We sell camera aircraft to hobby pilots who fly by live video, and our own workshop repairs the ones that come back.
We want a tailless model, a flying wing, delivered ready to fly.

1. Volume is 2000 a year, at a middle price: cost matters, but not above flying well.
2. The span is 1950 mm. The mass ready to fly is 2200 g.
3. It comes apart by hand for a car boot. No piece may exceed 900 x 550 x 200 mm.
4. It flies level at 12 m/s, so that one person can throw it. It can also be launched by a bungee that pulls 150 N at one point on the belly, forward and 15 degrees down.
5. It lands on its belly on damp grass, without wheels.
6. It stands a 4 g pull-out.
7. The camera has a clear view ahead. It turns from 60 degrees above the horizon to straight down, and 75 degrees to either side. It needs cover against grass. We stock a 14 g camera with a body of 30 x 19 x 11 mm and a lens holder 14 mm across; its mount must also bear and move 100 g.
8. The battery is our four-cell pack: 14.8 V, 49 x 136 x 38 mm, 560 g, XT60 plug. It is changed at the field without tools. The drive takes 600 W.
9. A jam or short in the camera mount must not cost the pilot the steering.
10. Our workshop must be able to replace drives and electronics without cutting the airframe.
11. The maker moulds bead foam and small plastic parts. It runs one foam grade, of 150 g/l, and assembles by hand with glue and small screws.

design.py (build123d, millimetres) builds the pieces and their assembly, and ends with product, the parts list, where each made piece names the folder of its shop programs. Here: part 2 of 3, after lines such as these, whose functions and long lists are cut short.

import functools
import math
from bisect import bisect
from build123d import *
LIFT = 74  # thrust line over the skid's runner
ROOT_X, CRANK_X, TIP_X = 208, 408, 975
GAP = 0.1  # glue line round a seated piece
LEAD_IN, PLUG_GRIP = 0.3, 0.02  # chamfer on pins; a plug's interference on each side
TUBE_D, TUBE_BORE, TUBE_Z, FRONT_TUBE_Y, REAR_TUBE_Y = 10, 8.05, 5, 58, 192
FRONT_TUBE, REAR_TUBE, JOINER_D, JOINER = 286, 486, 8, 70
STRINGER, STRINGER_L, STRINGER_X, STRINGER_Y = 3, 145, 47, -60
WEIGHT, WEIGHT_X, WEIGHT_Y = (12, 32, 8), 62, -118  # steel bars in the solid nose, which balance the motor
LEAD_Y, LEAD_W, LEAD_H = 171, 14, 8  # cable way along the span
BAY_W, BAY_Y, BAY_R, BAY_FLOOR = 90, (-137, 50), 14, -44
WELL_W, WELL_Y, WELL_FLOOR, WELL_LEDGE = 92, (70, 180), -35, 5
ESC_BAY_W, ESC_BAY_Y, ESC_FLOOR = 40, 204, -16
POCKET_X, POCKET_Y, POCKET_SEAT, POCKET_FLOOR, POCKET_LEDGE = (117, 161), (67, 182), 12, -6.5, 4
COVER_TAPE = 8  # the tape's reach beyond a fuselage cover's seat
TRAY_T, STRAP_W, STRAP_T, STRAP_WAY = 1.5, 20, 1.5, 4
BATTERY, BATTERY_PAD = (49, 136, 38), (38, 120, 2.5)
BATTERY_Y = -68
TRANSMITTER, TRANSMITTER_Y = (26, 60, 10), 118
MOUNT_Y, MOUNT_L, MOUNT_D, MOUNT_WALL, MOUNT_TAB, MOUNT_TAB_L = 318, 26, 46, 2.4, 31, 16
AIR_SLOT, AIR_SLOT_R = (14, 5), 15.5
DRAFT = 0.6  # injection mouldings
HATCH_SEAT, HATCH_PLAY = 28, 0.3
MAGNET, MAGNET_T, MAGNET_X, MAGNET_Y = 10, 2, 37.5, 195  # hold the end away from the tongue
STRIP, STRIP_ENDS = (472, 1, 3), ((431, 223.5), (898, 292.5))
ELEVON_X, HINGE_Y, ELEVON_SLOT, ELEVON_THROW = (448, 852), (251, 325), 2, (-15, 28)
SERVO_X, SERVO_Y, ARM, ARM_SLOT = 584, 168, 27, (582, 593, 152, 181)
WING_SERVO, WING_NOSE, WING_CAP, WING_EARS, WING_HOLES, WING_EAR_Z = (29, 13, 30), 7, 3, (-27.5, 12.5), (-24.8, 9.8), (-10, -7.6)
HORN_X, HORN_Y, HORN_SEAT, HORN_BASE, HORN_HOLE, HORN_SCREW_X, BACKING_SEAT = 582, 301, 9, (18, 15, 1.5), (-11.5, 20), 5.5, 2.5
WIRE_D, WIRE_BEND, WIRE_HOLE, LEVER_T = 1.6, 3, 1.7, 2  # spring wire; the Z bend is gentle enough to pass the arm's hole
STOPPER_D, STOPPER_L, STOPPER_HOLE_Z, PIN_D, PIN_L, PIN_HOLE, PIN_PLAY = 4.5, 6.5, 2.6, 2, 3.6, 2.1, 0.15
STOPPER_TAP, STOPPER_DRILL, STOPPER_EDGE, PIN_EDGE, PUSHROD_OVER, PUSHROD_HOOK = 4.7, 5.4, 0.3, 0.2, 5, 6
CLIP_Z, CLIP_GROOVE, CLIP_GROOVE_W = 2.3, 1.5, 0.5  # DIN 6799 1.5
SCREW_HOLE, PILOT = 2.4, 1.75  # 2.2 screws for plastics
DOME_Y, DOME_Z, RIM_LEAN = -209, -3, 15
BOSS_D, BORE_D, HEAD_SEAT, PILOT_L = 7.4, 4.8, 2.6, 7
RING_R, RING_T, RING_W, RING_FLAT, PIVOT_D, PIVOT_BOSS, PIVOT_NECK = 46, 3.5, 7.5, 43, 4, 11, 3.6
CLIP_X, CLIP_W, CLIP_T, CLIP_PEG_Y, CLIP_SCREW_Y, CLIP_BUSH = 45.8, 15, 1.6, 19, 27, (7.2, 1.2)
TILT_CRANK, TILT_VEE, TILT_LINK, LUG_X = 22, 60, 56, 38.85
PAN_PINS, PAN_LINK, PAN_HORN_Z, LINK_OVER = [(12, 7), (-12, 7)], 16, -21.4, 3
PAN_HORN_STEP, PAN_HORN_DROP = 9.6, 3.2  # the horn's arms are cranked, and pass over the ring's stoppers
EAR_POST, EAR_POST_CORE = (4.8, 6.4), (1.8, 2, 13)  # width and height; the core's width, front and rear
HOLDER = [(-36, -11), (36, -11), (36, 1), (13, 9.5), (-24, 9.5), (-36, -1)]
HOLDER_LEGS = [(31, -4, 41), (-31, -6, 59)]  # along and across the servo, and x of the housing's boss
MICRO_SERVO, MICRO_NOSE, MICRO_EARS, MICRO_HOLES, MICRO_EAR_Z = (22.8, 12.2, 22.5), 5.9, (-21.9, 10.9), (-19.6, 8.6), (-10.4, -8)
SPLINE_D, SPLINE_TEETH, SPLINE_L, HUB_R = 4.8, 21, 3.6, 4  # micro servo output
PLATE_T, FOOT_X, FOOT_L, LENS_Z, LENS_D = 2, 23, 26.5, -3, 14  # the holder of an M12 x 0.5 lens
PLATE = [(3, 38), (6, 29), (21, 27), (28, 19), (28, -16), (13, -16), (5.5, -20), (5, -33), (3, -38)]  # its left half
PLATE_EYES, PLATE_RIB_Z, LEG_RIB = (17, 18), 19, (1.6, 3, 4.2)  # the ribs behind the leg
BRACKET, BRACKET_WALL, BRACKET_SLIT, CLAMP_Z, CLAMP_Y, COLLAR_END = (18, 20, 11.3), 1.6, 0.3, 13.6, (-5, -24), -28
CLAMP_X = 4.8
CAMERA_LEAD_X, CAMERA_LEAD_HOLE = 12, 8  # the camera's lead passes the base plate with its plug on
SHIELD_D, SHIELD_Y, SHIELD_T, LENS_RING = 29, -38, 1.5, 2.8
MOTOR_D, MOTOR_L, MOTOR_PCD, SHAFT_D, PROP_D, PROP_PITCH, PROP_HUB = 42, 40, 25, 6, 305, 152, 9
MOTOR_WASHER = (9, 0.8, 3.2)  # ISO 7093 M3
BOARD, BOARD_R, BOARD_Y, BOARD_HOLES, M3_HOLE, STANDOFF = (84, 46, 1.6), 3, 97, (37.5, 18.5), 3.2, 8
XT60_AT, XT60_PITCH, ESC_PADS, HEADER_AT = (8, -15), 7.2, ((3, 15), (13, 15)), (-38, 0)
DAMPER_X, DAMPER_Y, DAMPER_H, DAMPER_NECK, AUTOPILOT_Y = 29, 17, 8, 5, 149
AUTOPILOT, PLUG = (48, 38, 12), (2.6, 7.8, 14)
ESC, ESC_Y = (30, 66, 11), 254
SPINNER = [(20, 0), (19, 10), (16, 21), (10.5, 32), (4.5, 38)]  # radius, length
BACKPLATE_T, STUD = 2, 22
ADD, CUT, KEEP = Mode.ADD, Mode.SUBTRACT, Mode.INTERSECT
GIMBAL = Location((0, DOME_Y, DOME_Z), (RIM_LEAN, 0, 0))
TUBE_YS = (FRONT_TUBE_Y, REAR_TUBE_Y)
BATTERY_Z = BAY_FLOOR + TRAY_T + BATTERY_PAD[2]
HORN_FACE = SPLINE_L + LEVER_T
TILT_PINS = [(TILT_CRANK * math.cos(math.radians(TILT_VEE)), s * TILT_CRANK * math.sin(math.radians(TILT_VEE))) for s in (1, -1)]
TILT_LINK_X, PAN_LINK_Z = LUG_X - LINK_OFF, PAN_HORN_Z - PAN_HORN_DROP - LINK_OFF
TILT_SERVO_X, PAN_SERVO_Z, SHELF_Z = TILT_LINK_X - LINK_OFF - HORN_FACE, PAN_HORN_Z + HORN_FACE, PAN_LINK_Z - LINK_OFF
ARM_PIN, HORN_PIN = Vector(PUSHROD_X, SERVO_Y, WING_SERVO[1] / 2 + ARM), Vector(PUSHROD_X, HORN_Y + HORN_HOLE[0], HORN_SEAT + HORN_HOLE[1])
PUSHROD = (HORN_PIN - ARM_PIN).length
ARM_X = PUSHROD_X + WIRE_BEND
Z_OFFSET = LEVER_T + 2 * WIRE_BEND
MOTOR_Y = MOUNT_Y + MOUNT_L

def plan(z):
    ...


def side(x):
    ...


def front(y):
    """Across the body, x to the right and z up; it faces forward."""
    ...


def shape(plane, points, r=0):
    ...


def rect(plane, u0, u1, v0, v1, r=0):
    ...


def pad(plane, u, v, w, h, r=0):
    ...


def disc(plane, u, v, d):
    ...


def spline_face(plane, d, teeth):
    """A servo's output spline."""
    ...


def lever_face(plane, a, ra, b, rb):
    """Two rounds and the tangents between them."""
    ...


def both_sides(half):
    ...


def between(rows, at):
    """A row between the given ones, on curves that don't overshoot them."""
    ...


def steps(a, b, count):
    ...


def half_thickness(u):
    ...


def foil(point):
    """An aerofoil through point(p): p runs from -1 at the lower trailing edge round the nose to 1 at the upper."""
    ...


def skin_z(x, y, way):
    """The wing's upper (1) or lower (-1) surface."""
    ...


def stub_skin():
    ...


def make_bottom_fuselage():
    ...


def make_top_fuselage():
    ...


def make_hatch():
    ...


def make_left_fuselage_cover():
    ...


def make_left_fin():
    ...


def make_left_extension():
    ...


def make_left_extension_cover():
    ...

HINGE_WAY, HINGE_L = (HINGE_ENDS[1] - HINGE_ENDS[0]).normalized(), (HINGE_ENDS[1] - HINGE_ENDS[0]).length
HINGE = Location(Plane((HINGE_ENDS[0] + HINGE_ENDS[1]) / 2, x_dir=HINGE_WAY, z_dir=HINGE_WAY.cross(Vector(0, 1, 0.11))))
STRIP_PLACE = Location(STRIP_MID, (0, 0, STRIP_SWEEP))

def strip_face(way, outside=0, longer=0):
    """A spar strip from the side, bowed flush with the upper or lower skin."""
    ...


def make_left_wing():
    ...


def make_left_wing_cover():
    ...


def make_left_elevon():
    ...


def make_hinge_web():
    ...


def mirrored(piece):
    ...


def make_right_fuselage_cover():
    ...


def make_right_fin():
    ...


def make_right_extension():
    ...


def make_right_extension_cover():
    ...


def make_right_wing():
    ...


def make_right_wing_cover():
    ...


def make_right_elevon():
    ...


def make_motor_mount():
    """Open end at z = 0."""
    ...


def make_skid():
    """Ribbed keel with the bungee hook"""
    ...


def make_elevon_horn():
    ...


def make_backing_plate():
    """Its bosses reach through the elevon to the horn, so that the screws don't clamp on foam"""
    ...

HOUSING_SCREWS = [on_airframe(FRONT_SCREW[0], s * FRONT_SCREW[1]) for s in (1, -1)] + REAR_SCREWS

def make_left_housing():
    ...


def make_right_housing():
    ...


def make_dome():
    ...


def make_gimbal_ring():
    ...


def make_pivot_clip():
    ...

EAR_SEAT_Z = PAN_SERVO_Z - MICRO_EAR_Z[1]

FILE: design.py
def make_base_plate():
    flat, back, (inner, outer, high) = RING_FLAT - RING_T, PAN_LINK - MICRO_SERVO[1] / 2, LEG_RIB
    with BuildPart() as part:
        extrude(shape(front(0), both_sides(PLATE), r=1), PLATE_T / 2, both=True)
        extrude(pad(front(0), 0, PLATE_RIB_Z, 2 * PLATE_EYES[0] - 8, 1.2), PLATE_T / 2 + 1.2)
        rim = [(28, 9), (28, 19), (21, 27), (6, 29), (0, 29), (0, 27.6), (6, 27.6), (20.3, 25.6), (26.6, 18.4), (26.6, 9)]
        for s in (1, -1):
            extrude(shape(front(0), [(s * x, z) for x, z in rim]), PLATE_T / 2 + 1.5)
            extrude(disc(plan(s * (flat - 2.7)), 0, 0, 5.6), s * 2.5)
            tip = disc(plan(s * (RING_FLAT - LEAD_IN)), 0, 0, PIVOT_D - 0.1)
            extrude(tip, -s * (RING_T + 1))
            extrude(tip, s * LEAD_IN, taper=45)
            extrude(disc(front(0), s * FOOT_X, LENS_Z, 4.6), -5, taper=DRAFT)
            extrude(disc(front(0), s * FOOT_X, LENS_Z, PILOT), 6, both=True, mode=CUT)
            extrude(disc(front(0), s * PLATE_EYES[0], PLATE_EYES[1], 5.5), PLATE_T / 2 + 1)
            extrude(disc(front(0), s * PLATE_EYES[0], PLATE_EYES[1], 3), 6, both=True, mode=CUT)
            extrude(rect(front(0), s * inner, s * outer, 4 - flat, EAR_SEAT_Z - 1), -PLATE_T / 2 - high, taper=DRAFT)
        # The pan servo lies against two ribs, and its ears are screwed to two posts with a rib between them
        for x in (-11, 0):
            extrude(rect(front(0), x - 0.75, x + 0.75, EAR_SEAT_Z - 1, 10), -back, taper=DRAFT)
        extrude(rect(front(0), *MICRO_HOLES, EAR_SEAT_Z - 2.2, EAR_SEAT_Z - 0.4), -back + 0.4, taper=DRAFT)
        for x in MICRO_HOLES:
            extrude(pad(front(0), x, EAR_SEAT_Z + 0.1 - EAR_POST[1] / 2, *EAR_POST), -PAN_LINK - EAR_POST[0] / 2, taper=DRAFT)
            extrude(disc(plan(EAR_SEAT_Z + 1), x, PAN_LINK, PILOT), -EAR_POST[1] - 2, mode=CUT)
            extrude(rect(plan(EAR_SEAT_Z - 1.8), x - EAR_POST_CORE[0] / 2, x + EAR_POST_CORE[0] / 2, *EAR_POST_CORE[1:]), -EAR_POST[1], taper=-DRAFT, mode=CUT)
        extrude(disc(front(0), CAMERA_LEAD_X, 0, CAMERA_LEAD_HOLE), 6, both=True, mode=CUT)
    return part.part


def bracket_room():
    w, l, h = BRACKET
    with BuildPart() as room:
        extrude(rect(front(-PLATE_T / 2), -3, w - BRACKET_WALL, BRACKET_WALL - h, h - BRACKET_WALL, r=1), l - BRACKET_WALL, taper=DRAFT)
        extrude(disc(front(-PLATE_T / 2), 0, 0, LENS_D), -COLLAR_END)
    return room.part


def make_camera_bracket():
    """Half of the camera's clamp, about the lens axis; the other half is this one turned over."""
    (w, l, h), back, reach = BRACKET, front(-PLATE_T / 2), -COLLAR_END - PLATE_T / 2
    with BuildPart() as part:
        extrude(rect(back, -4, w, -h, h, r=2.6), l, taper=DRAFT)
        extrude(disc(back, 0, 0, LENS_D + 3.8), reach, taper=DRAFT)
        extrude(rect(back, -1, CLAMP_X, -CLAMP_Z - 2.8, CLAMP_Z + 2.8), reach, taper=DRAFT)
        extrude(rect(back, w - 2, FOOT_L, -5, 5, r=1.5), 2)
        add(bracket_room(), mode=CUT)
        extrude(rect(back, -20, BRACKET_SLIT, -20, 20), reach + 1, taper=-DRAFT, mode=CUT)
        extrude(disc(back, FOOT_X, 0, SCREW_HOLE), 3, mode=CUT)
        for y in CLAMP_Y:
            for z, d in ((CLAMP_Z, SCREW_HOLE), (-CLAMP_Z, PILOT)):
                extrude(disc(side(0), y, z, d), 6, mode=CUT)
    return part.part


def make_glare_shield():
    """Its face lies at z = 0; the bead in its sleeve snaps behind the lens's front ring."""
    bore, bead, ring = LENS_D / 2 + 0.03, LENS_D / 2 - 0.3, SHIELD_T + LENS_RING
    with BuildPart() as part:
        with BuildSketch(Plane.XZ):
            Polygon((4.5, 0), (SHIELD_D / 2, 0), (SHIELD_D / 2 - 0.05, SHIELD_T), (bore + 1.1, SHIELD_T), (bore + 1, ring + 2), (bore + 0.1, ring + 2),
                    (bead + 0.02, ring + 0.8), (bead, ring + 0.1), (bore + 0.04, ring), (bore, SHIELD_T), (4.55, SHIELD_T), align=None)
        revolve(axis=Axis.Z)
    return part.part


def make_servo_holder():
    """In the tilt servo's own sizes: a frame over its ears on two hollow legs"""
    face = plan(MICRO_EAR_Z[1])
    with BuildPart() as part:
        extrude(shape(face, HOLDER, r=3), 2)
        for x in MICRO_HOLES:
            extrude(disc(face, x, 0, 4.6), 7.4, taper=DRAFT)
            extrude(disc(face, x, 0, PILOT - 0.08), 7.5, taper=-DRAFT, mode=CUT)
        for along, across, x in HOLDER_LEGS:
            tip = plan(x - TILT_SERVO_X)
            length = x - TILT_SERVO_X - MICRO_EAR_Z[1]
            extrude(disc(tip, along, across, BOSS_D), -length, taper=-DRAFT)
            extrude(disc(tip.offset(-2), along, across, BORE_D), 1 - length, taper=-DRAFT, mode=CUT)
            extrude(disc(tip, along, across, SCREW_HOLE), -3, mode=CUT)
        extrude(pad(face, MICRO_NOSE - MICRO_SERVO[0] / 2, 0, MICRO_SERVO[0] + 0.4, MICRO_SERVO[1] + 0.4), 2, mode=CUT)
    return part.part


def servo_horn(pins, hub=HUB_R, spline=SPLINE_D, teeth=SPLINE_TEETH, face=SPLINE_L, hole=PIN_HOLE, screw=2.2, thick=LEVER_T):
    with BuildPart() as part:
        extrude(disc(plan(0.6), 0, 0, 2 * hub), face - 0.6)
        for pin in pins:
            extrude(lever_face(plan(face), (0, 0), hub, pin, 2.7), thick, dir=(0, 0, 1))
        extrude(spline_face(plan(0), spline, teeth), face, mode=CUT)
        Hole(screw / 2)
        with Locations(*pins):
            Hole(hole / 2)
    return part.part


def make_vee_horn():
    """The vee keeps one tilt link off dead centre at every angle"""
    return servo_horn([(z, y) for y, z in TILT_PINS])


def make_pan_horn():
    """A vee too: while one pan link passes dead centre, the other has nearly its full lever"""
    step, eye = PAN_HORN_STEP, HORN_FACE + PAN_HORN_DROP
    blank = servo_horn([(x, -y) for x, y in PAN_PINS], thick=LEVER_T + PAN_HORN_DROP)
    with BuildPart() as part:
        revolve(shape(Plane.XZ, [(0, 0), (step + LEVER_T - 0.2, 0), (step + LEVER_T, eye - LEVER_T), (2 * step, eye - LEVER_T), (2 * step, eye), (step + 0.1, eye),
                                 (step, HORN_FACE), (0, HORN_FACE)]), Axis.Z)
        add(blank, mode=KEEP)
    return part.part


# Metal and sheet
def make_link_stopper():
    """Shoulder at z = 0; the wire passes along y and an M2 set screw bears on it."""
    with BuildPart() as part:
        with BuildSketch(Plane.XZ):
            pin, groove, barrel = PIN_D / 2, CLIP_GROOVE / 2, STOPPER_D / 2
            Polygon((0, -PIN_L), (pin - PIN_EDGE, -PIN_L), (pin, PIN_EDGE - PIN_L), (pin, -CLIP_Z - CLIP_GROOVE_W), (groove, -CLIP_Z - CLIP_GROOVE_W),
                    (groove, -CLIP_Z), (pin, -CLIP_Z), (pin, 0), (barrel, 0), (barrel, STOPPER_L - STOPPER_EDGE), (barrel - STOPPER_EDGE, STOPPER_L),
                    (0, STOPPER_L), align=None)
        revolve(axis=Axis.Z)
        extrude(disc(plan(STOPPER_L), 0, 0, 2), -STOPPER_TAP, mode=CUT)
        extrude(disc(plan(STOPPER_L), 0, 0, 1.6), -STOPPER_DRILL, mode=CUT)
        extrude(disc(front(0), 0, STOPPER_HOLE_Z, WIRE_HOLE), STOPPER_D, both=True, mode=CUT)
    return part.part


def make_pushrod():
    """From the stopper's end along -x to the Z bend that hooks through the servo arm at x = 0."""
    with BuildPart() as part:
        with BuildLine(Plane.XZ) as path:
            FilletPolyline((PUSHROD + PUSHROD_OVER, 0), (0, 0), (0, Z_OFFSET), (-PUSHROD_HOOK, Z_OFFSET), radius=WIRE_BEND)
        sweep(disc(side(PUSHROD + PUSHROD_OVER), 0, 0, WIRE_D), path.line)
    return part.part


def round_bar(d, length, bore=0):
    with BuildPart() as part:
        with BuildSketch():
            Circle(d / 2)
            if bore:
                Circle(bore / 2, mode=CUT)
        extrude(amount=length)
    return part.part


def make_tilt_link():
    return round_bar(WIRE_D, TILT_LINK + 2 * LINK_OVER)


def make_pan_link():
    return round_bar(WIRE_D, PAN_LINK + 2 * LINK_OVER)


def corners(x, y, at=0):
    return [(a * x, at + b * y) for a in (1, -1) for b in (1, -1)]


TRAY, TRAY_WINDOW, TRAY_WINDOWS = (BAY_W - 2, BAY_Y[1] - BAY_Y[0] - 2, BAY_R), (18, 36, 5), [(s * 30, y) for s in (1, -1) for y in (-62, 18, 62)]
STRAP_SLOT, STRAP_SLOTS = (4, STRAP_W + 6, 1.8), [(s * (BATTERY[0] + 3) / 2, BATTERY_Y - sum(BAY_Y) / 2) for s in (1, -1)]
AVIONICS, AVIONICS_WINDOW = (WELL_W - 2, WELL_Y[1] - WELL_Y[0] - 2, 5), (44, 36, 5)
AVIONICS_WINDOWS = [(0, y - sum(WELL_Y) / 2) for y in (BOARD_Y, AUTOPILOT_Y)]
STANDOFF_HOLES, DAMPER_HOLES = corners(*BOARD_HOLES, AVIONICS_WINDOWS[0][1]), corners(DAMPER_X, DAMPER_Y, AVIONICS_WINDOWS[1][1])
AUTOPILOT_PLATE = (2 * DAMPER_X + 12, 2 * DAMPER_Y + 12, 6)


def make_battery_tray():
    with BuildPart() as part:
        with BuildSketch():
            RectangleRounded(*TRAY)
            with Locations(*STRAP_SLOTS):
                RectangleRounded(*STRAP_SLOT, mode=CUT)
            with Locations(*TRAY_WINDOWS):
                RectangleRounded(*TRAY_WINDOW, mode=CUT)
        extrude(amount=TRAY_T)
    return part.part


def make_avionics_plate():
    """Carries the power board and the dampers"""
    with BuildPart() as part:
        with BuildSketch():
            RectangleRounded(*AVIONICS)
            with Locations(*STANDOFF_HOLES):
                Circle(M3_HOLE / 2, mode=CUT)
            with Locations(*DAMPER_HOLES):
                Circle(DAMPER_NECK / 2, mode=CUT)
            with Locations(*AVIONICS_WINDOWS):
                RectangleRounded(*AVIONICS_WINDOW, mode=CUT)
        extrude(amount=TRAY_T)
    return part.part


def make_autopilot_plate():
    with BuildPart() as part:
        with BuildSketch():
            RectangleRounded(*AUTOPILOT_PLATE)
            with Locations(*corners(DAMPER_X, DAMPER_Y)):
                Circle(DAMPER_NECK / 2, mode=CUT)
        extrude(amount=TRAY_T)
    return part.part


def make_power_board():
    """Fuses, current shunts, and converters for flight controls, gimbal and video"""
    with BuildPart() as part:
        with BuildSketch():
            RectangleRounded(*BOARD[:2], BOARD_R)
            with Locations(*corners(*BOARD_HOLES)):
                Circle(M3_HOLE / 2, mode=CUT)
            with Locations(XT60_AT):
                with GridLocations(XT60_PITCH, 0, 2, 1):
                    Circle(2.25, mode=CUT)
            with Locations(*ESC_PADS):
                Circle(1.5, mode=CUT)
        extrude(amount=BOARD[2])
    return part.part


# Bought: carbon, drives and electrics
def turned(points):
    with BuildPart() as part:
        revolve(shape(Plane.XZ, points), Axis.Z)
    return part.part


def block(w, l, h, r=0):
    with BuildPart() as part:
        extrude(pad(plan(0), 0, 0, w, l, r), h)
    return part.part


def make_joining_rod():
    with BuildPart() as part:
        extrude(disc(plan(0), 0, 0, JOINER_D), JOINER)
        chamfer(part.edges().filter_by(GeomType.CIRCLE), 0.8)
    return part.part


def make_strip(way):
    with BuildPart() as part:
        extrude(strip_face(way), STRIP[1] / 2, both=True)
    return part.part


def make_battery_pad():
    """Self-adhesive hook tape on the tray and loop tape on the pack, mated; it holds the pack wherever the balance wants it"""
    return block(*BATTERY_PAD, r=3)


def make_root_tape():
    """Across the wing joint, underneath"""
    a, b = ([(0, y, skin_z(ROOT_X, y, -1) - off) for y in steps(90, 190, 5)] for off in (0.08, 0.28))
    with BuildPart() as part:
        extrude(Face(Wire([Edge.make_spline(a), Edge.make_line(a[-1], b[-1]), Edge.make_spline(b[::-1]), Edge.make_line(b[0], a[0])])), 12, both=True)
    return part.part


def make_left_cover_tape():
    """Over the whole fuselage cover, so that it peels off for work on the radio units"""
    with BuildPart() as part:
        extrude(rect(plan(POCKET_SEAT), POCKET_X[0] - COVER_TAPE, POCKET_X[1] + COVER_TAPE, POCKET_Y[0] - COVER_TAPE, POCKET_Y[1] + COVER_TAPE), 30)
        add(Pos(0, 0, 0.28) * stub_skin(), mode=KEEP)
        add(Pos(0, 0, 0.08) * stub_skin(), mode=CUT)
    return part.part


def make_right_cover_tape():
    return mirrored(make_left_cover_tape())


def servo_case(size, nose, cap, ears, holes, ear_z):
    """The output turns about z; the gear cap's top is at z = 0."""
    (l, w, h) = size
    with BuildPart() as part:
        extrude(rect(plan(-cap), nose - l, nose, -w / 2, w / 2, r=1), -h)
        extrude(lever_face(plan(-cap), (0, 0), nose - 0.3, (-nose - 0.5, 0), 2.8), cap, dir=(0, 0, 1))
        extrude(rect(plan(ear_z[0]), *ears, 0.2 - w / 2, w / 2 - 0.2, r=1), ear_z[1] - ear_z[0])
        extrude(disc(plan(0), 0, 0, 4.05), -8, mode=CUT)
        extrude(disc(plan(-8), 0, 0, 9), -2, mode=CUT)
        for x in holes:
            extrude(disc(plan(ear_z[0]), x, 0, SCREW_HOLE), ear_z[1] - ear_z[0], mode=CUT)
    return part.part


def servo_output(d, teeth, length):
    with BuildPart() as part:
        extrude(spline_face(plan(0.1), d, teeth), length - 0.1)
        extrude(disc(plan(0.1), 0, 0, 4), -8.3)
        extrude(disc(plan(-8.1), 0, 0, 8.6), -1.8)
        extrude(disc(plan(length), 0, 0, 2), -5.5, mode=CUT)
    return part.part


def make_motor_stator():
    """Mounting face at z = 0."""
    with BuildPart() as part:
        add(turned([(2.53, 0), (MOTOR_D / 2 - 1, 0), (MOTOR_D / 2, 1), (MOTOR_D / 2, 5.5), (8, 5.5), (8, 10), (17, 10), (17, 30), (7, 30), (7, 33), (2.53, 33)]))
        with BuildSketch(plan(10)):
            with PolarLocations(14, 12):
                Rectangle(7, 1.6)
        extrude(amount=20, mode=CUT)
        with BuildSketch():  # cooling windows
            with PolarLocations(AIR_SLOT_R, 3, 0, 270):
                SlotOverall(*AIR_SLOT, rotation=90)
        extrude(amount=5.5, mode=CUT)
        with PolarLocations(MOTOR_PCD / 2, 4, 45):
            Cylinder(1.5, 11, mode=CUT)
    return part.part


def make_motor_rotor():
    r = MOTOR_D / 2
    with BuildPart() as part:
        add(turned([(0, -1.6), (4, -1.6), (4, -0.1), (2.5, -0.1), (2.5, 33.1), (7, 33.1), (7, 35), (17.5, 33), (17.5, 6.1), (r, 6.1), (r, MOTOR_L - 2), (r - 2, MOTOR_L),
                    (8, MOTOR_L), (8, MOTOR_L + 2), (SHAFT_D / 2, MOTOR_L + 2), (SHAFT_D / 2, MOTOR_L + 2 + STUD), (1.5, MOTOR_L + 2 + STUD), (1.5, MOTOR_L + STUD - 7),
                    (0, MOTOR_L + STUD - 7)]))
        with BuildSketch(plan(31)):  # cooling slots
            with PolarLocations(13, 4, 15):
                RectangleRounded(6, 11, 2)
        extrude(amount=10, mode=CUT)
    return part.part


def make_propeller():
    widths = [(6, 12), (25, 17), (55, 26), (85, 26), (120, 19), (143, 11), (PROP_D / 2, 4)]

    def section(r):
        width, pitch = between(widths, r)[0], min(math.atan(PROP_PITCH / (2 * math.pi * r)), math.radians(20 + 0.5 * r))
        thick = max(5.5 - r / 22, 1.2) if r < 100 else 1.2

        def point(p):
            u = p * p
            a, b = (0.4 - u) * width, math.copysign(thick * half_thickness(u) + 0.2 * u, p) - 0.16 * width * u * (1 - u)
            return Vector(r, a * math.cos(pitch) + b * math.sin(pitch), PROP_HUB / 2 - a * math.sin(pitch) + b * math.cos(pitch) - 0.7)

        return foil(point)

    with BuildPart() as part:
        blade = Solid.make_loft([section(r) for r in (6, 20, 36, 54, 74, 94, 114, 130, 143, PROP_D / 2)])
        extrude(disc(plan(0), 0, 0, 20), PROP_HUB)
        add([blade, blade.rotate(Axis.Z, 180)])
        for z, d, way in ((0, 44, -5), (PROP_HUB, 18, 5)):
            extrude(disc(plan(z), 0, 0, d), way, mode=CUT)
        Hole(SHAFT_D / 2 + 0.02)
    return part.part


def make_spinner():
    """A machined cone, slotted for the blades and drawn onto its backplate by one screw."""
    with BuildPart() as part:
        with BuildSketch(Plane.XZ):
            with BuildLine():
                inside = [(r - 1.2, z) for r, z in SPINNER[:-1]]
                Spline(*SPINNER)
                Spline(*inside)
                Polyline(SPINNER[-1], (3, SPINNER[-1][1]), (3, SPINNER[-2][1] + 2), (1.6, SPINNER[-2][1] + 2), (1.6, SPINNER[-2][1]), inside[-1])
                Line(SPINNER[0], inside[0])
            make_face()
        revolve(axis=Axis.Z)
        extrude(rect(side(0), -10.5, 10.5, -5, PROP_HUB + 2.5, r=2), 25, both=True, mode=CUT)
    return part.part


def make_backplate():
    r = SPINNER[0][0]
    return turned([(SHAFT_D / 2 + 0.03, 0), (r + 0.5, 0), (r + 0.5, BACKPLATE_T), (SHAFT_D / 2 + 0.03, BACKPLATE_T)])


def make_camera():
    """About the lens axis, which looks along -y."""
    wall = -PLATE_T / 2 - BRACKET[1] + BRACKET_WALL + GAP
    with BuildPart() as part:
        extrude(pad(front(wall), 0, 0, 30, 18.6, r=2), -11)
        extrude(disc(front(wall), 0, 0, LENS_D), wall - COLLAR_END + 1)
        extrude(disc(front(wall), 0, 0, 12), wall - SHIELD_Y - SHIELD_T)
        extrude(disc(front(SHIELD_Y + SHIELD_T), 0, 0, LENS_D), -LENS_RING)
        extrude(disc(front(SHIELD_Y + SHIELD_T), 0, 0, 8), 1.2, taper=30)
    return part.part


def make_battery():
    with BuildPart() as part:
        extrude(rect(front(0), -BATTERY[0] / 2, BATTERY[0] / 2, 0, BATTERY[2], r=3), BATTERY[1] / 2, both=True)
    return part.part


def make_strap():
    w, h = BATTERY[0] / 2, BATTERY_Z - BAY_FLOOR + BATTERY[2]
    with BuildPart() as part:
        extrude(rect(front(0), -w - STRAP_T, w + STRAP_T, -STRAP_T, h + STRAP_T, r=2.5), STRAP_W / 2, both=True)
        extrude(rect(front(0), -w, w, 0, h, r=1), STRAP_W / 2, both=True, mode=CUT)
    return part.part


def make_damper():
    neck, top = DAMPER_NECK / 2, TRAY_T + DAMPER_H
    return turned([(1, -1.5), (3, -1.5), (3.6, 0), (neck, 0), (neck, TRAY_T), (4, TRAY_T), (5, TRAY_T + 2.5), (5, top - 2.5), (4, top), (neck, top), (neck, top + TRAY_T),
                   (3.6, top + TRAY_T), (3, top + TRAY_T + 1.5), (1, top + TRAY_T + 1.5)])


SUPPLY_PORT, SUPPLY_PINS, HEADER = (-20, 0), 10, (5.75, 27.4, 7)  # JST XH, 10 ways, on the board
SERVO_PORTS = {"tilt": (-5, -10), "pan": (20, -10), "right elevon": (-12, 10), "throttle": (-4, 10), "left elevon": (4, 10), "GPS": (12, 10), "receiver": (20, 10)}
VIDEO_PORTS, VIDEO_PLUG = {"camera": (13, -10), "video": (-13, -3)}, (4.2, 6.3)  # JST GH, 4 ways: neither these 12 V plugs nor the 5 V ones enter the others' ports
PORTS = SERVO_PORTS | VIDEO_PORTS
PLUG_DEPTH = 6


def plug_face(plane, u=0, v=0, grip=0, pins=3):
    """Pins at 2.54, with two corners cut off as its key."""
    w, l = PLUG[0] / 2 + grip, (PLUG[1] + (pins - 3) * 2.54) / 2 + grip
    return shape(plane, [(u + a, v + b) for a, b in ((-w, -l), (w - 0.6, -l), (w, 0.6 - l), (w, l - 0.6), (w - 0.6, l), (-w, l))])


def make_plug(pins=3):
    with BuildPart() as part:
        extrude(plug_face(plan(0), grip=PLUG_GRIP, pins=pins), PLUG[2])
    return part.part


def video_plug_face(plane, u=0, v=0, grip=0):
    """With its latch on one side as its key."""
    w, l = (size / 2 + grip for size in VIDEO_PLUG)
    return shape(plane, [(u + a, v + b) for a, b in ((-w, -l), (w - 1, -l), (w - 1, -1.5), (w, -1.5), (w, 1.5), (w - 1, 1.5), (w - 1, l), (-w, l))])


def make_video_plug():
    with BuildPart() as part:
        extrude(video_plug_face(plan(0), grip=PLUG_GRIP), PLUG[2])
    return part.part


def make_wing_socket():
    with BuildPart() as part:
        extrude(pad(plan(0), 0, 0, PLUG[0] + 2, PLUG[1] + 2, r=0.5), -18)
        extrude(plug_face(plan(0)), -PLUG_DEPTH, mode=CUT)
    return part.part


def make_autopilot():
    with BuildPart() as part:
        extrude(pad(plan(0), 0, 0, *AUTOPILOT[:2], r=2), AUTOPILOT[2])
        for ports, face in ((SERVO_PORTS, plug_face), (VIDEO_PORTS, video_plug_face)):
            for x, y in ports.values():
                extrude(face(plan(AUTOPILOT[2]), x, y), -PLUG_DEPTH, mode=CUT)
        extrude(plug_face(plan(AUTOPILOT[2]), *SUPPLY_PORT, pins=SUPPLY_PINS), -PLUG_DEPTH, mode=CUT)
    return part.part


def make_supply_socket():
    w, l, h = HEADER
    with BuildPart() as part:
        extrude(pad(plan(0), 0, 0, w, l), h)
        extrude(pad(plan(2), 0, 0, w - 1.6, l - 1.6), h, mode=CUT)
    return part.part


def xt60_face(plane, inset=0):
    """XT60: the chamfered end is minus, and lies at -x, over the board's ground pad."""
    w, h = 7.8 - inset, 4.05 - inset
    return shape(plane, [(w, -h), (2.4 - w, -h), (-w, 2.4 - h), (-w, h - 2.4), (2.4 - w, h), (w, h)])


def make_battery_socket():
    with BuildPart() as part:
        extrude(xt60_face(plan(0)), 16)
        extrude(xt60_face(plan(16), 0.9), -8, mode=CUT)
        for s in (1, -1):
            extrude(disc(plan(0), s * XT60_PITCH / 2, 0, 4.3), -3)
    return part.part


def make_battery_plug():
    with BuildPart() as part:
        extrude(xt60_face(plan(0)), 8)
        extrude(xt60_face(plan(0), 0.9 - PLUG_GRIP), -7.8)
    return part.part


# Standard parts
def head_screw(d, length, head, high, tip=0.25):
    return turned([(0, -length), (max(d / 2 - tip, 0.2), -length), (d / 2, tip - length), (d / 2, 0), (head / 2, 0), (head / 2, high / 2), (head / 3, high), (0, high)])


def cap_screw(length):
    """ISO 4762 M3."""
    with BuildPart() as part:
        add(turned([(0, -length), (1.15, -length), (1.5, 0.35 - length), (1.5, 0), (2.75, 0), (2.75, 2.7), (2.5, 3), (0, 3)]))
        with BuildSketch(plan(3)):
            RegularPolygon(1.25, 6, major_radius=False)
        extrude(amount=-1.5, mode=CUT)
    return part.part


def make_circlip():
    with BuildPart() as part:
        add(round_bar(4, 0.4, CLIP_GROOVE))
        extrude(shape(plan(0), [(0, -0.64), (2.1, -0.7), (2.1, 0.7), (0, 0.64)]), 0.4, mode=CUT)
    return part.part


def hexagon(flats, length, bore):
    with BuildPart() as part:
        with BuildSketch():
            RegularPolygon(flats / 2, 6, major_radius=False)
            Circle(bore / 2, mode=CUT)
        extrude(amount=length)
    return part.part


def make_lock_nut():
    with BuildPart() as part:
        add(hexagon(10, 5.2, SHAFT_D))
        add(turned([(SHAFT_D / 2, 5.2), (4.7, 5.2), (4, 7), (SHAFT_D / 2, 7)]))
    return part.part


# Places
X, Y, Z = Vector(1, 0, 0), Vector(0, 1, 0), Vector(0, 0, 1)
AIR = Pos(0, 0, LIFT)
NOSE = AIR * GIMBAL
AFT, UP = (v.rotate(Axis.X, RIM_LEAN) for v in (Y, Z))  # the gimbal's own y and z


def place(origin, z, x):
    return Location(Plane(origin, x_dir=x, z_dir=z))


def pair(left):
    """A place on the left and its mirror image, for a piece that is symmetric about its own xz plane."""
    p = Plane(left)
    return [left, place(*(Vector(-v.X, v.Y, v.Z) for v in (p.origin, p.z_dir, p.x_dir)))]


def at(x, y, z, frame=AIR):
    return [round(v, 3) for v in (frame * Pos(x, y, z)).position]


if __name__ == "__main__":
    rod_way = (HORN_PIN - ARM_PIN).normalized()

    wing_servos = pair(AIR * place((SERVO_X, SERVO_Y, WING_SERVO[1] / 2), X, Y))
    servo_arms = pair(AIR * place((SERVO_X, SERVO_Y, WING_SERVO[1] / 2), X, Z))
    arm_face = ARM_X - SERVO_X
    horns = [AIR * Pos(s * HORN_X, HORN_Y, HORN_SEAT) for s in (1, -1)]
    tilt_servo = NOSE * place((-TILT_SERVO_X, TILT_LINK, 0), -X, Z)
    pan_servo = NOSE * place((0, PAN_LINK, PAN_SERVO_Z), -Z, X)
    lens = NOSE * Pos(0, 0, LENS_Z)
    brackets = [lens, lens * Rot(0, 180, 0)]
    clips = pair(NOSE * place((CLIP_X, 0, 0), X, Y))
    motor = AIR * place((0, MOTOR_Y, 0), Y, X)
    motor_seats = [motor * Rot(0, 0, 45 + 90 * k) * place((MOTOR_PCD / 2, 0, -3), -Z, X) for k in range(4)]
    hub = motor * Pos(0, 0, MOTOR_L + 2 + BACKPLATE_T)
    board_z, autopilot_z = WELL_FLOOR + TRAY_T + STANDOFF, WELL_FLOOR + 2 * TRAY_T + DAMPER_H
    board_top, plug_z = board_z + BOARD[2], autopilot_z + AUTOPILOT[2] - PLUG_DEPTH
    socket_z = TUBE_Z - LEAD_H / 2 - 0.5 + PLUG[0] / 2 + 1
    wing_sockets = pair(AIR * place((ROOT_X, LEAD_Y, socket_z), X, Z))
    battery_socket = AIR * Pos(XT60_AT[0], BOARD_Y + XT60_AT[1], board_top)
    supply_socket = AIR * Pos(HEADER_AT[0], BOARD_Y + HEADER_AT[1], board_top)
    pocket_x = sum(POCKET_X) / 2
    stoppers = [*pair(AIR * place(HORN_PIN - X * STOPPER_HOLE_Z, X, rod_way.cross(X))),
                *(NOSE * place((-TILT_LINK_X - s * STOPPER_HOLE_Z, y + dy, z), X * s, Z) for y, z in TILT_PINS for s, dy in ((1, 0), (-1, TILT_LINK))),
                *(NOSE * place((x, y + dy, PAN_LINK_Z - s * STOPPER_HOLE_Z), Z * s, X * math.copysign(1, s * x)) for x, y in PAN_PINS for s, dy in ((1, 0), (-1, PAN_LINK)))]
    short_screw, long_screw, m2_screw = head_screw(2.2, 6.5, 4.2, 1.8, 0.9), head_screw(2.2, 9.5, 4.2, 1.8, 0.9), head_screw(2, 5, 4, 1.6)
    stopper, circlip, set_screw, plug = make_link_stopper(), make_circlip(), turned([(0, -3), (0.75, -3), (1, -2.75), (1, 0), (0, 0)]), make_plug()
    micro_case, micro_output = servo_case(MICRO_SERVO, MICRO_NOSE, 4, MICRO_EARS, MICRO_HOLES, MICRO_EAR_Z), servo_output(SPLINE_D, SPLINE_TEETH, SPLINE_L)
    wing_case = servo_case((*WING_SERVO[:2], WING_SERVO[2] - WING_CAP), WING_NOSE, WING_CAP, WING_EARS, WING_HOLES, WING_EAR_Z)
    wing_output, servo_arm = servo_output(5.9, 25, arm_face), servo_horn([(ARM, 0)], 4.5, 5.9, 25, arm_face, WIRE_HOLE + 0.1)
    cross_tube, front_tube, rear_tube = (round_bar(TUBE_D, length, TUBE_BORE) for length in (2 * ROOT_X, FRONT_TUBE, REAR_TUBE))
    joiner, stringer, magnet = make_joining_rod(), block(STRINGER, STRINGER_L, STRINGER), block(MAGNET, MAGNET, MAGNET_T)
    upper_strip, lower_strip, web, tape = make_strip(1), make_strip(-1), make_hinge_web(), make_root_tape()
    horn, backing, pushrod, bracket, clip, tilt_link = make_elevon_horn(), make_backing_plate(), make_pushrod(), make_camera_bracket(), make_pivot_clip(), make_tilt_link()
    damper, standoff, wing_socket = make_damper(), hexagon(5.5, STANDOFF, 3), make_wing_socket()
    m3_screw, motor_screw, motor_washer = head_screw(3, 5, 5.6, 2.4, 0.35), cap_screw(8), round_bar(*MOTOR_WASHER)
    pan_link, video_plug, weight = make_pan_link(), make_video_plug(), block(*WEIGHT)

    assembly = Compound(children=[
        AIR * make_bottom_fuselage(),  # Bottom fuselage-1
        AIR * make_top_fuselage(),  # Top fuselage-1
        AIR * make_hatch(),  # Hatch-1
        AIR * make_left_fuselage_cover(),  # Left fuselage cover-1
        AIR * make_right_fuselage_cover(),  # Right fuselage cover-1
        AIR * make_left_fin(),  # Left fin-1
        AIR * make_right_fin(),  # Right fin-1
        AIR * make_skid(),  # Skid-1
        *[AIR * place((-ROOT_X, y, TUBE_Z), X, Y) * cross_tube for y in TUBE_YS],  # Cross tube
        *[AIR * place((s * (ROOT_X - JOINER / 2), y, TUBE_Z), X * s, Y) * joiner for s in (1, -1) for y in TUBE_YS],  # Joining rod
        *[AIR * Pos(s * STRINGER_X, STRINGER_Y, -STRINGER) * stringer for s in (1, -1)],  # Square rod
        *[AIR * Pos(s * WEIGHT_X, WEIGHT_Y, -WEIGHT[2]) * weight for s in (1, -1)],  # Nose weight
        *[AIR * Pos(s * MAGNET_X, MAGNET_Y, z) * magnet for z in (HATCH_SEAT - MAGNET_T, HATCH_SEAT) for s in (1, -1)],  # Magnet
        AIR * make_left_extension(),  # Left extension-1
        AIR * make_right_extension(),  # Right extension-1
        AIR * make_left_extension_cover(),  # Left extension cover-1
        AIR * make_right_extension_cover(),  # Right extension cover-1
        AIR * make_left_wing(),  # Left wing-1
        AIR * make_right_wing(),  # Right wing-1
        AIR * make_left_wing_cover(),  # Left wing cover-1
        AIR * make_right_wing_cover(),  # Right wing cover-1
        AIR * make_left_elevon(),  # Left elevon-1
        AIR * make_right_elevon(),  # Right elevon-1
        *[p * web for p in pair(AIR * HINGE)],  # Hinge web
        *[p * front_tube for p in pair(AIR * place((ROOT_X, FRONT_TUBE_Y, TUBE_Z), X, Y))],  # Front wing tube
        *[p * rear_tube for p in pair(AIR * place((ROOT_X, REAR_TUBE_Y, TUBE_Z), X, Y))],  # Rear wing tube
        *[p * upper_strip for p in pair(AIR * STRIP_PLACE)],  # Upper strip
        *[p * lower_strip for p in pair(AIR * STRIP_PLACE)],  # Lower strip
        *[AIR * Pos(s * ROOT_X, 0, 0) * tape for s in (1, -1)],  # Root tape
        AIR * make_left_cover_tape(),  # Left cover tape-1
        AIR * make_right_cover_tape(),  # Right cover tape-1
        *[p * wing_case for p in wing_servos],  # Wing servo
        *[p * wing_output for p in servo_arms],  # Wing servo output
        *[p * servo_arm for p in servo_arms],  # Servo arm
        *[p * pushrod for p in pair(AIR * place(ARM_PIN, X, rod_way))],  # Pushrod
        *[p * horn for p in horns],  # Elevon horn
        *[p * Pos(0, 0, BACKING_SEAT - HORN_SEAT) * backing for p in horns],  # Backing plate
        *[p * Pos(s * HORN_SCREW_X, 0, HORN_BASE[2] + 0.15) * long_screw for p in horns for s in (1, -1)],  # Horn screw
        *[p * stopper for p in stoppers],  # Link stopper
        *[p * Pos(0, 0, -CLIP_Z - 0.45) * circlip for p in stoppers],  # Circlip
        *[p * Pos(0, 0, STOPPER_HOLE_Z + WIRE_D / 2 + 3) * set_screw for p in stoppers],  # Set screw
        *[p * Pos(0, 0, z + LEVER_T) * m2_screw for p, z in ((servo_arms[0], arm_face), (servo_arms[1], arm_face), (tilt_servo, SPLINE_L), (pan_servo, SPLINE_L))],  # Servo screw
        AIR * make_left_housing(),  # Left housing-1
        AIR * make_right_housing(),  # Right housing-1
        *[AIR * place((HEAD_SEAT, y, z), X, Y) * long_screw for y, z in HOUSING_SCREWS],  # Housing screw
        NOSE * make_dome(),  # Dome-1
        *[p * clip for p in clips],  # Pivot clip
        *[p * place((CLIP_SCREW_Y, 0, 0), -Z, X) * short_screw for p in clips],  # Clip screw
        NOSE * make_gimbal_ring(),  # Gimbal ring-1
        NOSE * make_base_plate(),  # Base plate-1
        *[p * bracket for p in brackets],  # Camera bracket
        *[p * place((CLAMP_X + (y + PLATE_T / 2) * math.tan(math.radians(DRAFT)), y, CLAMP_Z), X, Y) * long_screw for p in brackets for y in CLAMP_Y],  # Clamp screw
        *[p * place((FOOT_X, -PLATE_T / 2 - 2, 0), -Y, X) * short_screw for p in brackets],  # Foot screw
        lens * make_camera(),  # Camera-1
        lens * place((0, SHIELD_Y, 0), Y, X) * make_glare_shield(),  # Glare shield-1
        *[p * micro_case for p in (tilt_servo, pan_servo)],  # Gimbal servo
        *[p * micro_output for p in (tilt_servo, pan_servo)],  # Gimbal servo output
        tilt_servo * make_servo_holder(),  # Servo holder-1
        *[p * place((x, 0, MICRO_EAR_Z[0]), -Z, X) * long_screw for p in (tilt_servo, pan_servo) for x in MICRO_HOLES],  # Ear screw
        *[tilt_servo * place((along, across, x - TILT_SERVO_X - 2), -Z, X) * short_screw for along, across, x in HOLDER_LEGS],  # Holder screw
        tilt_servo * make_vee_horn(),  # Vee horn-1
        pan_servo * make_pan_horn(),  # Pan horn-1
        *[NOSE * place((-TILT_LINK_X, y - LINK_OVER, z), Y, X) * tilt_link for y, z in TILT_PINS],  # Tilt link
        *[NOSE * place((x, y - LINK_OVER, PAN_LINK_Z), Y, X) * pan_link for x, y in PAN_PINS],  # Pan link
        AIR * place((0, MOUNT_Y, 0), Y, X) * make_motor_mount(),  # Motor mount-1
        motor * make_motor_stator(),  # Motor stator-1
        motor * make_motor_rotor(),  # Motor rotor-1
        *[p * motor_washer for p in motor_seats],  # Motor washer
        *[p * Pos(0, 0, MOTOR_WASHER[1]) * motor_screw for p in motor_seats],  # Motor screw
        hub * Pos(0, 0, -BACKPLATE_T) * make_backplate(),  # Spinner backplate-1
        hub * make_propeller(),  # Propeller-1
        hub * Pos(0, 0, PROP_HUB) * round_bar(12, 1.6, 6.4),  # Propeller washer-1
        hub * Pos(0, 0, PROP_HUB + 1.6) * make_lock_nut(),  # Propeller nut-1
        hub * make_spinner(),  # Spinner-1
        hub * Pos(0, 0, SPINNER[-2][1] + 2) * cap_screw(20),  # Spinner screw-1
        AIR * Pos(0, ESC_Y, ESC_FLOOR) * block(*ESC, r=3),  # Speed controller-1
        AIR * Pos(0, sum(BAY_Y) / 2, BAY_FLOOR) * make_battery_tray(),  # Battery tray-1
        AIR * Pos(0, BATTERY_Y, BAY_FLOOR + TRAY_T) * make_battery_pad(),  # Battery pad-1
        AIR * Pos(0, BATTERY_Y, BATTERY_Z) * make_battery(),  # Battery-1
        AIR * Pos(0, BATTERY_Y, BAY_FLOOR) * make_strap(),  # Battery strap-1
        AIR * Pos(0, sum(WELL_Y) / 2, WELL_FLOOR) * make_avionics_plate(),  # Avionics plate-1
        *[AIR * Pos(x, y, WELL_FLOOR + TRAY_T) * standoff for x, y in corners(*BOARD_HOLES, BOARD_Y)],  # Standoff
        *[AIR * place((x, y, z), way, X) * m3_screw for z, way in ((WELL_FLOOR, -Z), (board_top, Z)) for x, y in corners(*BOARD_HOLES, BOARD_Y)],  # Board screw
        AIR * Pos(0, BOARD_Y, board_z) * make_power_board(),  # Power board-1
        battery_socket * make_battery_socket(),  # Battery socket-1
        battery_socket * Pos(0, 0, 16) * make_battery_plug(),  # Battery plug-1
        *[AIR * Pos(x, y, WELL_FLOOR) * damper for x, y in corners(DAMPER_X, DAMPER_Y, AUTOPILOT_Y)],  # Damper
        AIR * Pos(0, AUTOPILOT_Y, autopilot_z - TRAY_T) * make_autopilot_plate(),  # Autopilot plate-1
        AIR * Pos(0, AUTOPILOT_Y, autopilot_z) * make_autopilot(),  # Autopilot-1
        *[AIR * Pos(x, AUTOPILOT_Y + y, plug_z) * plug for x, y in SERVO_PORTS.values()],  # Lead plug
        *[AIR * Pos(x, AUTOPILOT_Y + y, plug_z) * video_plug for x, y in VIDEO_PORTS.values()],  # Video plug
        supply_socket * make_supply_socket(),  # Supply socket-1
        supply_socket * Pos(0, 0, 2) * block(HEADER[0] - 1.6 + 2 * PLUG_GRIP, HEADER[1] - 1.6, HEADER[2] + 1),  # Supply plug-1
        AIR * Pos(SUPPLY_PORT[0], AUTOPILOT_Y + SUPPLY_PORT[1], plug_z) * make_plug(SUPPLY_PINS),  # Autopilot plug-1
        *[p * wing_socket for p in wing_sockets],  # Wing socket
        *[p * Pos(0, 0, -PLUG_DEPTH) * plug for p in wing_sockets],  # Wing plug
        AIR * Pos(pocket_x, 130, POCKET_FLOOR) * block(26, 44, 11, r=2),  # Receiver-1
        AIR * Pos(pocket_x, 88, POCKET_FLOOR) * block(26, 26, 8, r=2),  # GPS receiver-1
        AIR * Pos(-pocket_x, TRANSMITTER_Y, POCKET_FLOOR) * block(*TRANSMITTER, r=2),  # Video transmitter-1
    ])

    def copies(name, *numbers):
        return [f"{name}-{n}" for n in numbers]

    def made(name, material, finish):
        return {"folder": name.lower().replace(" ", "_"), "material": material, "finish": finish}

    def bought(name, grams, finish, material=None, **more):
        return {"bought": name, "grams": grams, "finish": finish, **({"material": material} if material else {}), **more}

    def tapped(d, pitch, a, b, male=False):
        return {"male": male, "d": d, "pitch": pitch, "from": list(a), "to": list(b)}

    def put(names, way, travel=40):
        return {"put": [names] if isinstance(names, str) else names, "from": list(way), "travel": travel}

    def group(name, first, *rest):
        return {"group": name, "steps": [{"put": [first] if isinstance(first, str) else first}, *rest]}

    def stopper_steps(n):
        p = Plane(stoppers[n - 1])
        return [put(f"Link stopper-{n}", p.z_dir, 5), put(f"Circlip-{n}", -p.x_dir, 4)]

    def tighten(n):
        return put(f"Set screw-{n}", Plane(stoppers[n - 1]).z_dir, 4)

    def wing_steps(hand, n, out):
        low = hand.lower()
        return [
            group(f"{low} servo", [f"Wing servo-{n}", f"Wing servo output-{n}"], put(f"Servo arm-{n}", out, 10), put(f"Servo screw-{n}", out, 10)),
            group(f"{low} horn", f"Elevon horn-{n}", *stopper_steps(n)),
            group(f"{low} wing", f"{hand} wing-1", put(f"Upper strip-{n}", Z), put(f"Lower strip-{n}", -Z), put(f"{hand} extension-1", -out),
                  put([f"Front wing tube-{n}", f"Rear wing tube-{n}"], -Z), put(f"@{low} servo", -Z, 60), put(f"{hand} wing cover-1", -Z),
                  put(f"{hand} extension cover-1", -Z), put(f"{hand} elevon-1", Z), put(f"Hinge web-{n}", -Z), put(f"Backing plate-{n}", -Z),
                  put(f"@{low} horn", Z), put(copies("Horn screw", 2 * n - 1, 2 * n), Z), {"put": [f"Pushrod-{n}"], "in_place": "threaded"}, tighten(n)),
            put(f"Wing plug-{n}", out), put(f"@{low} wing", out, 60), put(f"Root tape-{n}", -Z)]

    def lead(d, finish, *points):
        """Each point is (place, direction), on the frame, or (place, direction, body) in the gimbal's own sizes."""
        return {"d": d, "finish": finish, "through": [[body[0], at(*p, NOSE), list(Vector(way).normalized().rotate(Axis.X, RIM_LEAN))] if body
                                                      else ["airframe", at(*p), list(Vector(way).normalized())] for p, way, *body in points]}

    def servo_lead(across, *points):
        """Earth, 5 V and signal side by side."""
        return [lead(1.1, f"{colour} rubber", *((Vector(p) + across * 1.15 * k, *rest) for p, *rest in points)) for k, colour in ((-1, "brown"), (0, "red"), (1, "orange"))]

    def port(name):
        return (PORTS[name][0], AUTOPILOT_Y + PORTS[name][1], plug_z + PLUG[2]), Z

    def to_nose(name, x, bow=0):
        """Over the battery to the nose; the bow is slack for the gimbal's travel."""
        return [port(name), ((PORTS[name][0], 122, 13), -Y), ((x, FRONT_TUBE_Y, 14), -Y), ((x, -68, 4), -Y), ((x - bow, -108, 4 + 0.85 * bow), -Y), ((x, -138, 4), -Y)]

    white, black, hands = "#e4e4e4 plastic", "black plastic", (("Left", 1, X), ("Right", 2, -X))
    foam = ["Bottom fuselage", "Top fuselage", "Hatch",
            *(f"{hand} {name}" for hand, *_ in hands for name in ("fuselage cover", "fin", "extension", "extension cover", "wing", "wing cover", "elevon"))]
    wing_servo_name = "digital waterproof servo 29 x 13 x 30, metal gears, ball bearing, 5 V, 0.42 N m"
    micro_servo_name = "digital micro servo 23 x 12 x 27, metal gears, 180 degrees, 5 V, 0.2 N m"
    motor_name = "brushless outrunner motor 4240, 740 rpm/V, 14.8 V 42 A continuous, 45 A for short times, two ball bearings"
    battery_top, esc_z = BATTERY_Z + BATTERY[2], ESC_FLOOR + ESC[2] / 2
    lead_plugs = [*copies("Lead plug", *range(1, len(SERVO_PORTS) + 1)), *copies("Video plug", 1, 2)]
    joints, loops, drives = [], [], []
    for hand, n, out in hands:
        low, s = hand.lower(), out.X
        joints += [
            {"name": f"{low} elevon", "type": "hinge", "on": "airframe", "moves": f"{low} elevon", "at": at(s * HINGE.position.X, *tuple(HINGE.position)[1:]),
             "axis": [HINGE_WAY.X, s * HINGE_WAY.Y, s * HINGE_WAY.Z], "range": list(ELEVON_THROW), "flexes": f"Hinge web-{n}"},
            {"name": f"{low} servo arm", "type": "hinge", "on": "airframe", "moves": f"{low} servo arm", "at": at(s * SERVO_X, SERVO_Y, WING_SERVO[1] / 2), "axis": [1, 0, 0]},
            {"name": f"{low} pushrod", "type": "ball", "on": f"{low} servo arm", "moves": f"{low} pushrod", "at": at(s * (ARM_X + LEVER_T / 2), ARM_PIN.Y, ARM_PIN.Z),
             "axis": [1, 0, 0]}]
        loops.append({"between": [f"{low} pushrod", f"{low} elevon"], "type": "ball", "at": at(s * HORN_X, HORN_PIN.Y, HORN_PIN.Z), "axis": [1, 0, 0]})
        drives.append({"joint": f"{low} elevon", "by": [f"Wing servo-{n}", f"Wing servo output-{n}"], "rated": 0.35, "peak": 0.42, "speed": 350, "brake": False})
    for name, (y, z) in zip(("upper tilt link", "lower tilt link"), TILT_PINS):
        joints.append({"name": name, "type": "hinge", "on": "vee horn", "moves": name, "at": at(-TILT_SERVO_X - HORN_FACE + 1, y + TILT_LINK, z, NOSE), "axis": [1, 0, 0]})
        loops.append({"between": [name, "ring"], "at": at(-LUG_X - 1, y, z, NOSE), "axis": [1, 0, 0]})
    for name, (x, y) in zip(("pan link", "second pan link"), PAN_PINS):
        joints.append({"name": name, "type": "hinge", "on": "pan horn", "moves": name, "at": at(x, y + PAN_LINK, PAN_HORN_Z - PAN_HORN_DROP + 1, NOSE), "axis": list(UP)})
        loops.append({"between": [name, "ring"], "at": at(x, y, SHELF_Z - 1, NOSE), "axis": list(UP)})

    product = {
        "name": "RVJET flying wing, 1950 span, with pan-tilt dome",
        "yearly": 2000,
        "pieces": {
            **{name: made(name, "foam", white) for name in foam},
            "Hinge web": {**made("Hinge web", "PET", white), "flexible": True},
            **{name: made(name, "ABS", black) for name in ("Left housing", "Right housing", "Camera bracket", "Servo holder")},
            "Glare shield": made("Glare shield", "PP", black),
            **{name: made(name, "ABS", "dark grey plastic") for name in ("Gimbal ring", "Base plate")},
            **{name: made(name, "PA6", "white plastic") for name in ("Elevon horn", "Backing plate", "Vee horn", "Pan horn")},
            **{name: made(name, "stainless spring steel 301", "stainless steel") for name in ("Pushrod", "Tilt link", "Pan link")},
            **{name: made(name, "phenolic laminate", black) for name in ("Battery tray", "Avionics plate", "Autopilot plate")},
            "Motor mount": made("Motor mount", "PA6-GF30", black),
            "Skid": made("Skid", "ABS", "red plastic"),
            "Pivot clip": made("Pivot clip", "acetal (POM)", "red plastic"),
            "Dome": made("Dome", "PC", "clear"),
            "Link stopper": {**made("Link stopper", "brass C360", "nickel"), "threads": [tapped(2, 0.4, (0, 0, STOPPER_L), (0, 0, STOPPER_L - STOPPER_TAP))]},
            "Power board": made("Power board", "FR4", "green plastic"),
            "Cross tube": bought(f"pultruded carbon tube 10 x 8 x {2 * ROOT_X}", 18, black),
            "Front wing tube": bought(f"pultruded carbon tube 10 x 8 x {FRONT_TUBE}", 12, black),
            "Rear wing tube": bought(f"pultruded carbon tube 10 x 8 x {REAR_TUBE}", 21, black),
            "Joining rod": bought(f"pultruded carbon rod 8 x {JOINER}", 5.4, black),
            "Square rod": bought(f"pultruded carbon rod 3 x 3 x {STRINGER_L}", 2, black),
            "Nose weight": bought("steel flat bar 12 x 8 x 32", 24, "zinc steel"),
            **{name: bought(f"pultruded carbon strip 1 x 3 x {STRIP[0]}, {name.split()[0].lower()}", 2.2, black) for name in ("Upper strip", "Lower strip")},
            "Root tape": bought("clear adhesive tape 24 x 100", 0.4, "clear", "PET"),
            **{f"{hand} cover tape": bought(f"clear adhesive tape 60 x 131, {hand.lower()}", 1.3, "clear", "PET") for hand, *_ in hands},
            "Magnet": bought("neodymium block magnet 10 x 10 x 2", 1.5, "nickel"),
            "Wing servo": bought(wing_servo_name, 22, "dark grey plastic"),
            "Wing servo output": bought(wing_servo_name, 2, "brass", threads=[tapped(2, 0.4, (0, 0, arm_face), (0, 0, arm_face - 5.5))]),
            "Servo arm": bought(f"servo arm, 25 teeth, {ARM} long", 0.7, black, "PA6"),
            "Gimbal servo": bought(micro_servo_name, 12, black),
            "Gimbal servo output": bought(micro_servo_name, 1.6, "brass", threads=[tapped(2, 0.4, (0, 0, SPLINE_L), (0, 0, SPLINE_L - 5.5))]),
            "Camera": bought("FPV micro camera with M12 lens, 12 V 0.1 A", 14, black),
            "Motor stator": bought(motor_name, 104, "#5a5f7d paint", threads=[tapped(3, 0.5, (x, y, 0), (x, y, 5.5)) for x, y in corners(*[MOTOR_PCD / 8 ** 0.5] * 2)]),
            "Motor rotor": bought(motor_name, 74, "#5a5f7d paint", threads=[tapped(SHAFT_D, 1, (0, 0, MOTOR_L + 2 + STUD), (0, 0, MOTOR_L + 9), True),
                                                                            tapped(3, 0.5, (0, 0, MOTOR_L + 2 + STUD), (0, 0, MOTOR_L + STUD - 7))]),
            "Spinner": bought("aluminium spinner cone 40", 10, "#9aa3d6 paint"),
            "Spinner backplate": bought("aluminium spinner backplate 41 x 6", 7, "#b9c1f0 paint"),
            "Spinner screw": {"bought": "ISO4762 M3x20"},
            "Propeller": bought("folding pusher propeller 12 x 6 inch with its yoke", 21, black, "PA6-GF30"),
            "Speed controller": bought("brushless speed controller, opto, 14.8 V 45 A, with brake", 48, "blue plastic"),
            # A pack with protection of its own is taken, where the usual hobby pack has only a balance lead
            "Battery": bought("LiPo battery 4S 14.8 V 5200 mAh 30C, with protection board and thermistor", 560, "blue plastic"),
            "Battery pad": bought(f"self-adhesive hook-and-loop tape {BATTERY_PAD[0]} x {BATTERY_PAD[1]}", 4, "black fabric", "fabric"),
            "Battery strap": bought("hook-and-loop strap 20 x 250", 4, "black fabric", "fabric"),
            "Battery socket": bought("XT60 board connector, male, 60 A", 3.5, "yellow plastic"),
            "Battery plug": bought("XT60 cable connector, female, 60 A", 3.5, "yellow plastic"),
            "Autopilot": bought("autopilot with gyros, accelerometers, barometer, video overlay and a split output rail, 5 V 0.3 A", 28, "dark grey plastic"),
            "Receiver": bought("2.4 GHz radio receiver with inner aerial, 5 V 0.1 A", 14, black),
            "GPS receiver": bought("satellite receiver with patch aerial, 5 V 0.05 A", 11, "white plastic"),
            "Video transmitter": bought("5.8 GHz video transmitter with heat sink and aerial, 12 V 0.3 A", 26, "aluminium"),
            "Damper": bought("rubber vibration damper ball 10 x 8", 0.8, "blue rubber", "rubber"),
            "Standoff": bought("hexagon standoff M3 x 8, female both ends", 0.9, "brass", threads=[tapped(3, 0.5, (0, 0, STANDOFF), (0, 0, 0))]),
            **{name: bought("keyed lead plug, 2.54 pitch", 0.4, black) for name in ("Lead plug", "Wing plug")},
            "Video plug": bought("keyed lead plug, JST GH connector, 4 ways, 1.25 pitch", 0.3, "white plastic"),
            "Supply socket": bought(f"JST XH board header, {SUPPLY_PINS} ways, 3 A each", 1.1, "white plastic"),
            "Supply plug": bought(f"JST XH cable plug, {SUPPLY_PINS} ways, 3 A each", 1, "white plastic"),
            "Autopilot plug": bought(f"keyed lead plug, {SUPPLY_PINS} ways, 2.54 pitch", 1.2, black),
            "Wing socket": bought("keyed servo lead socket, 2.54 pitch", 0.8, black),
            **{name: {"bought": "TAPPING 2.2x6.5"} for name in ("Clip screw", "Foot screw", "Holder screw")},
            **{name: {"bought": "TAPPING 2.2x9.5"} for name in ("Housing screw", "Horn screw", "Clamp screw", "Ear screw")},
            # Motor, servo, board, set and spinner screws go in with thread-locker; the motor's at 0.4 N m, which puts 12 MPa on the mount
            "Servo screw": {"bought": "ISO7045 M2x5"},
            "Board screw": {"bought": "ISO7045 M3x5"},
            "Motor screw": {"bought": "ISO4762 M3x8"},
            "Motor washer": bought("large washer ISO 7093 M3", 0.35, "zinc steel"),
            "Set screw": {"bought": "ISO4026 M2x3"},
            "Circlip": {"bought": "DIN6799 1.5"},
            "Propeller washer": {"bought": "ISO7089 M6"},
            "Propeller nut": {"bought": "ISO7040 M6"},
        },
        "bodies": {
            "airframe": ["Bottom fuselage-1"],
            **{f"{hand.lower()} elevon": [f"{hand} elevon-1", f"Elevon horn-{n}", f"Backing plate-{n}", *copies("Horn screw", 2 * n - 1, 2 * n)] for hand, n, _ in hands},
            **{f"{hand.lower()} servo arm": [f"Wing servo output-{n}", f"Servo arm-{n}", f"Servo screw-{n}"] for hand, n, _ in hands},
            **{f"{hand.lower()} pushrod": [f"{name}-{n}" for name in ("Pushrod", "Link stopper", "Circlip", "Set screw")] for hand, n, _ in hands},
            "propeller": ["Motor rotor-1", "Propeller-1", "Propeller washer-1", "Propeller nut-1", "Spinner backplate-1", "Spinner-1", "Spinner screw-1"],
            "ring": ["Gimbal ring-1"],
            "carrier": ["Base plate-1", "Camera-1", "Glare shield-1", "Gimbal servo-2", *copies("Camera bracket", 1, 2), *copies("Clamp screw", 1, 2, 3, 4),
                        *copies("Foot screw", 1, 2), *copies("Ear screw", 3, 4)],
            "vee horn": ["Gimbal servo output-1", "Vee horn-1", "Servo screw-3"],
            "pan horn": ["Gimbal servo output-2", "Pan horn-1", "Servo screw-4"],
            **{body: [link, *(f"{name}-{k}" for name in ("Link stopper", "Circlip", "Set screw") for k in (n, n + 1))]
               for body, link, n in (("upper tilt link", "Tilt link-1", 3), ("lower tilt link", "Tilt link-2", 5), ("pan link", "Pan link-1", 7),
                                     ("second pan link", "Pan link-2", 9))},
        },
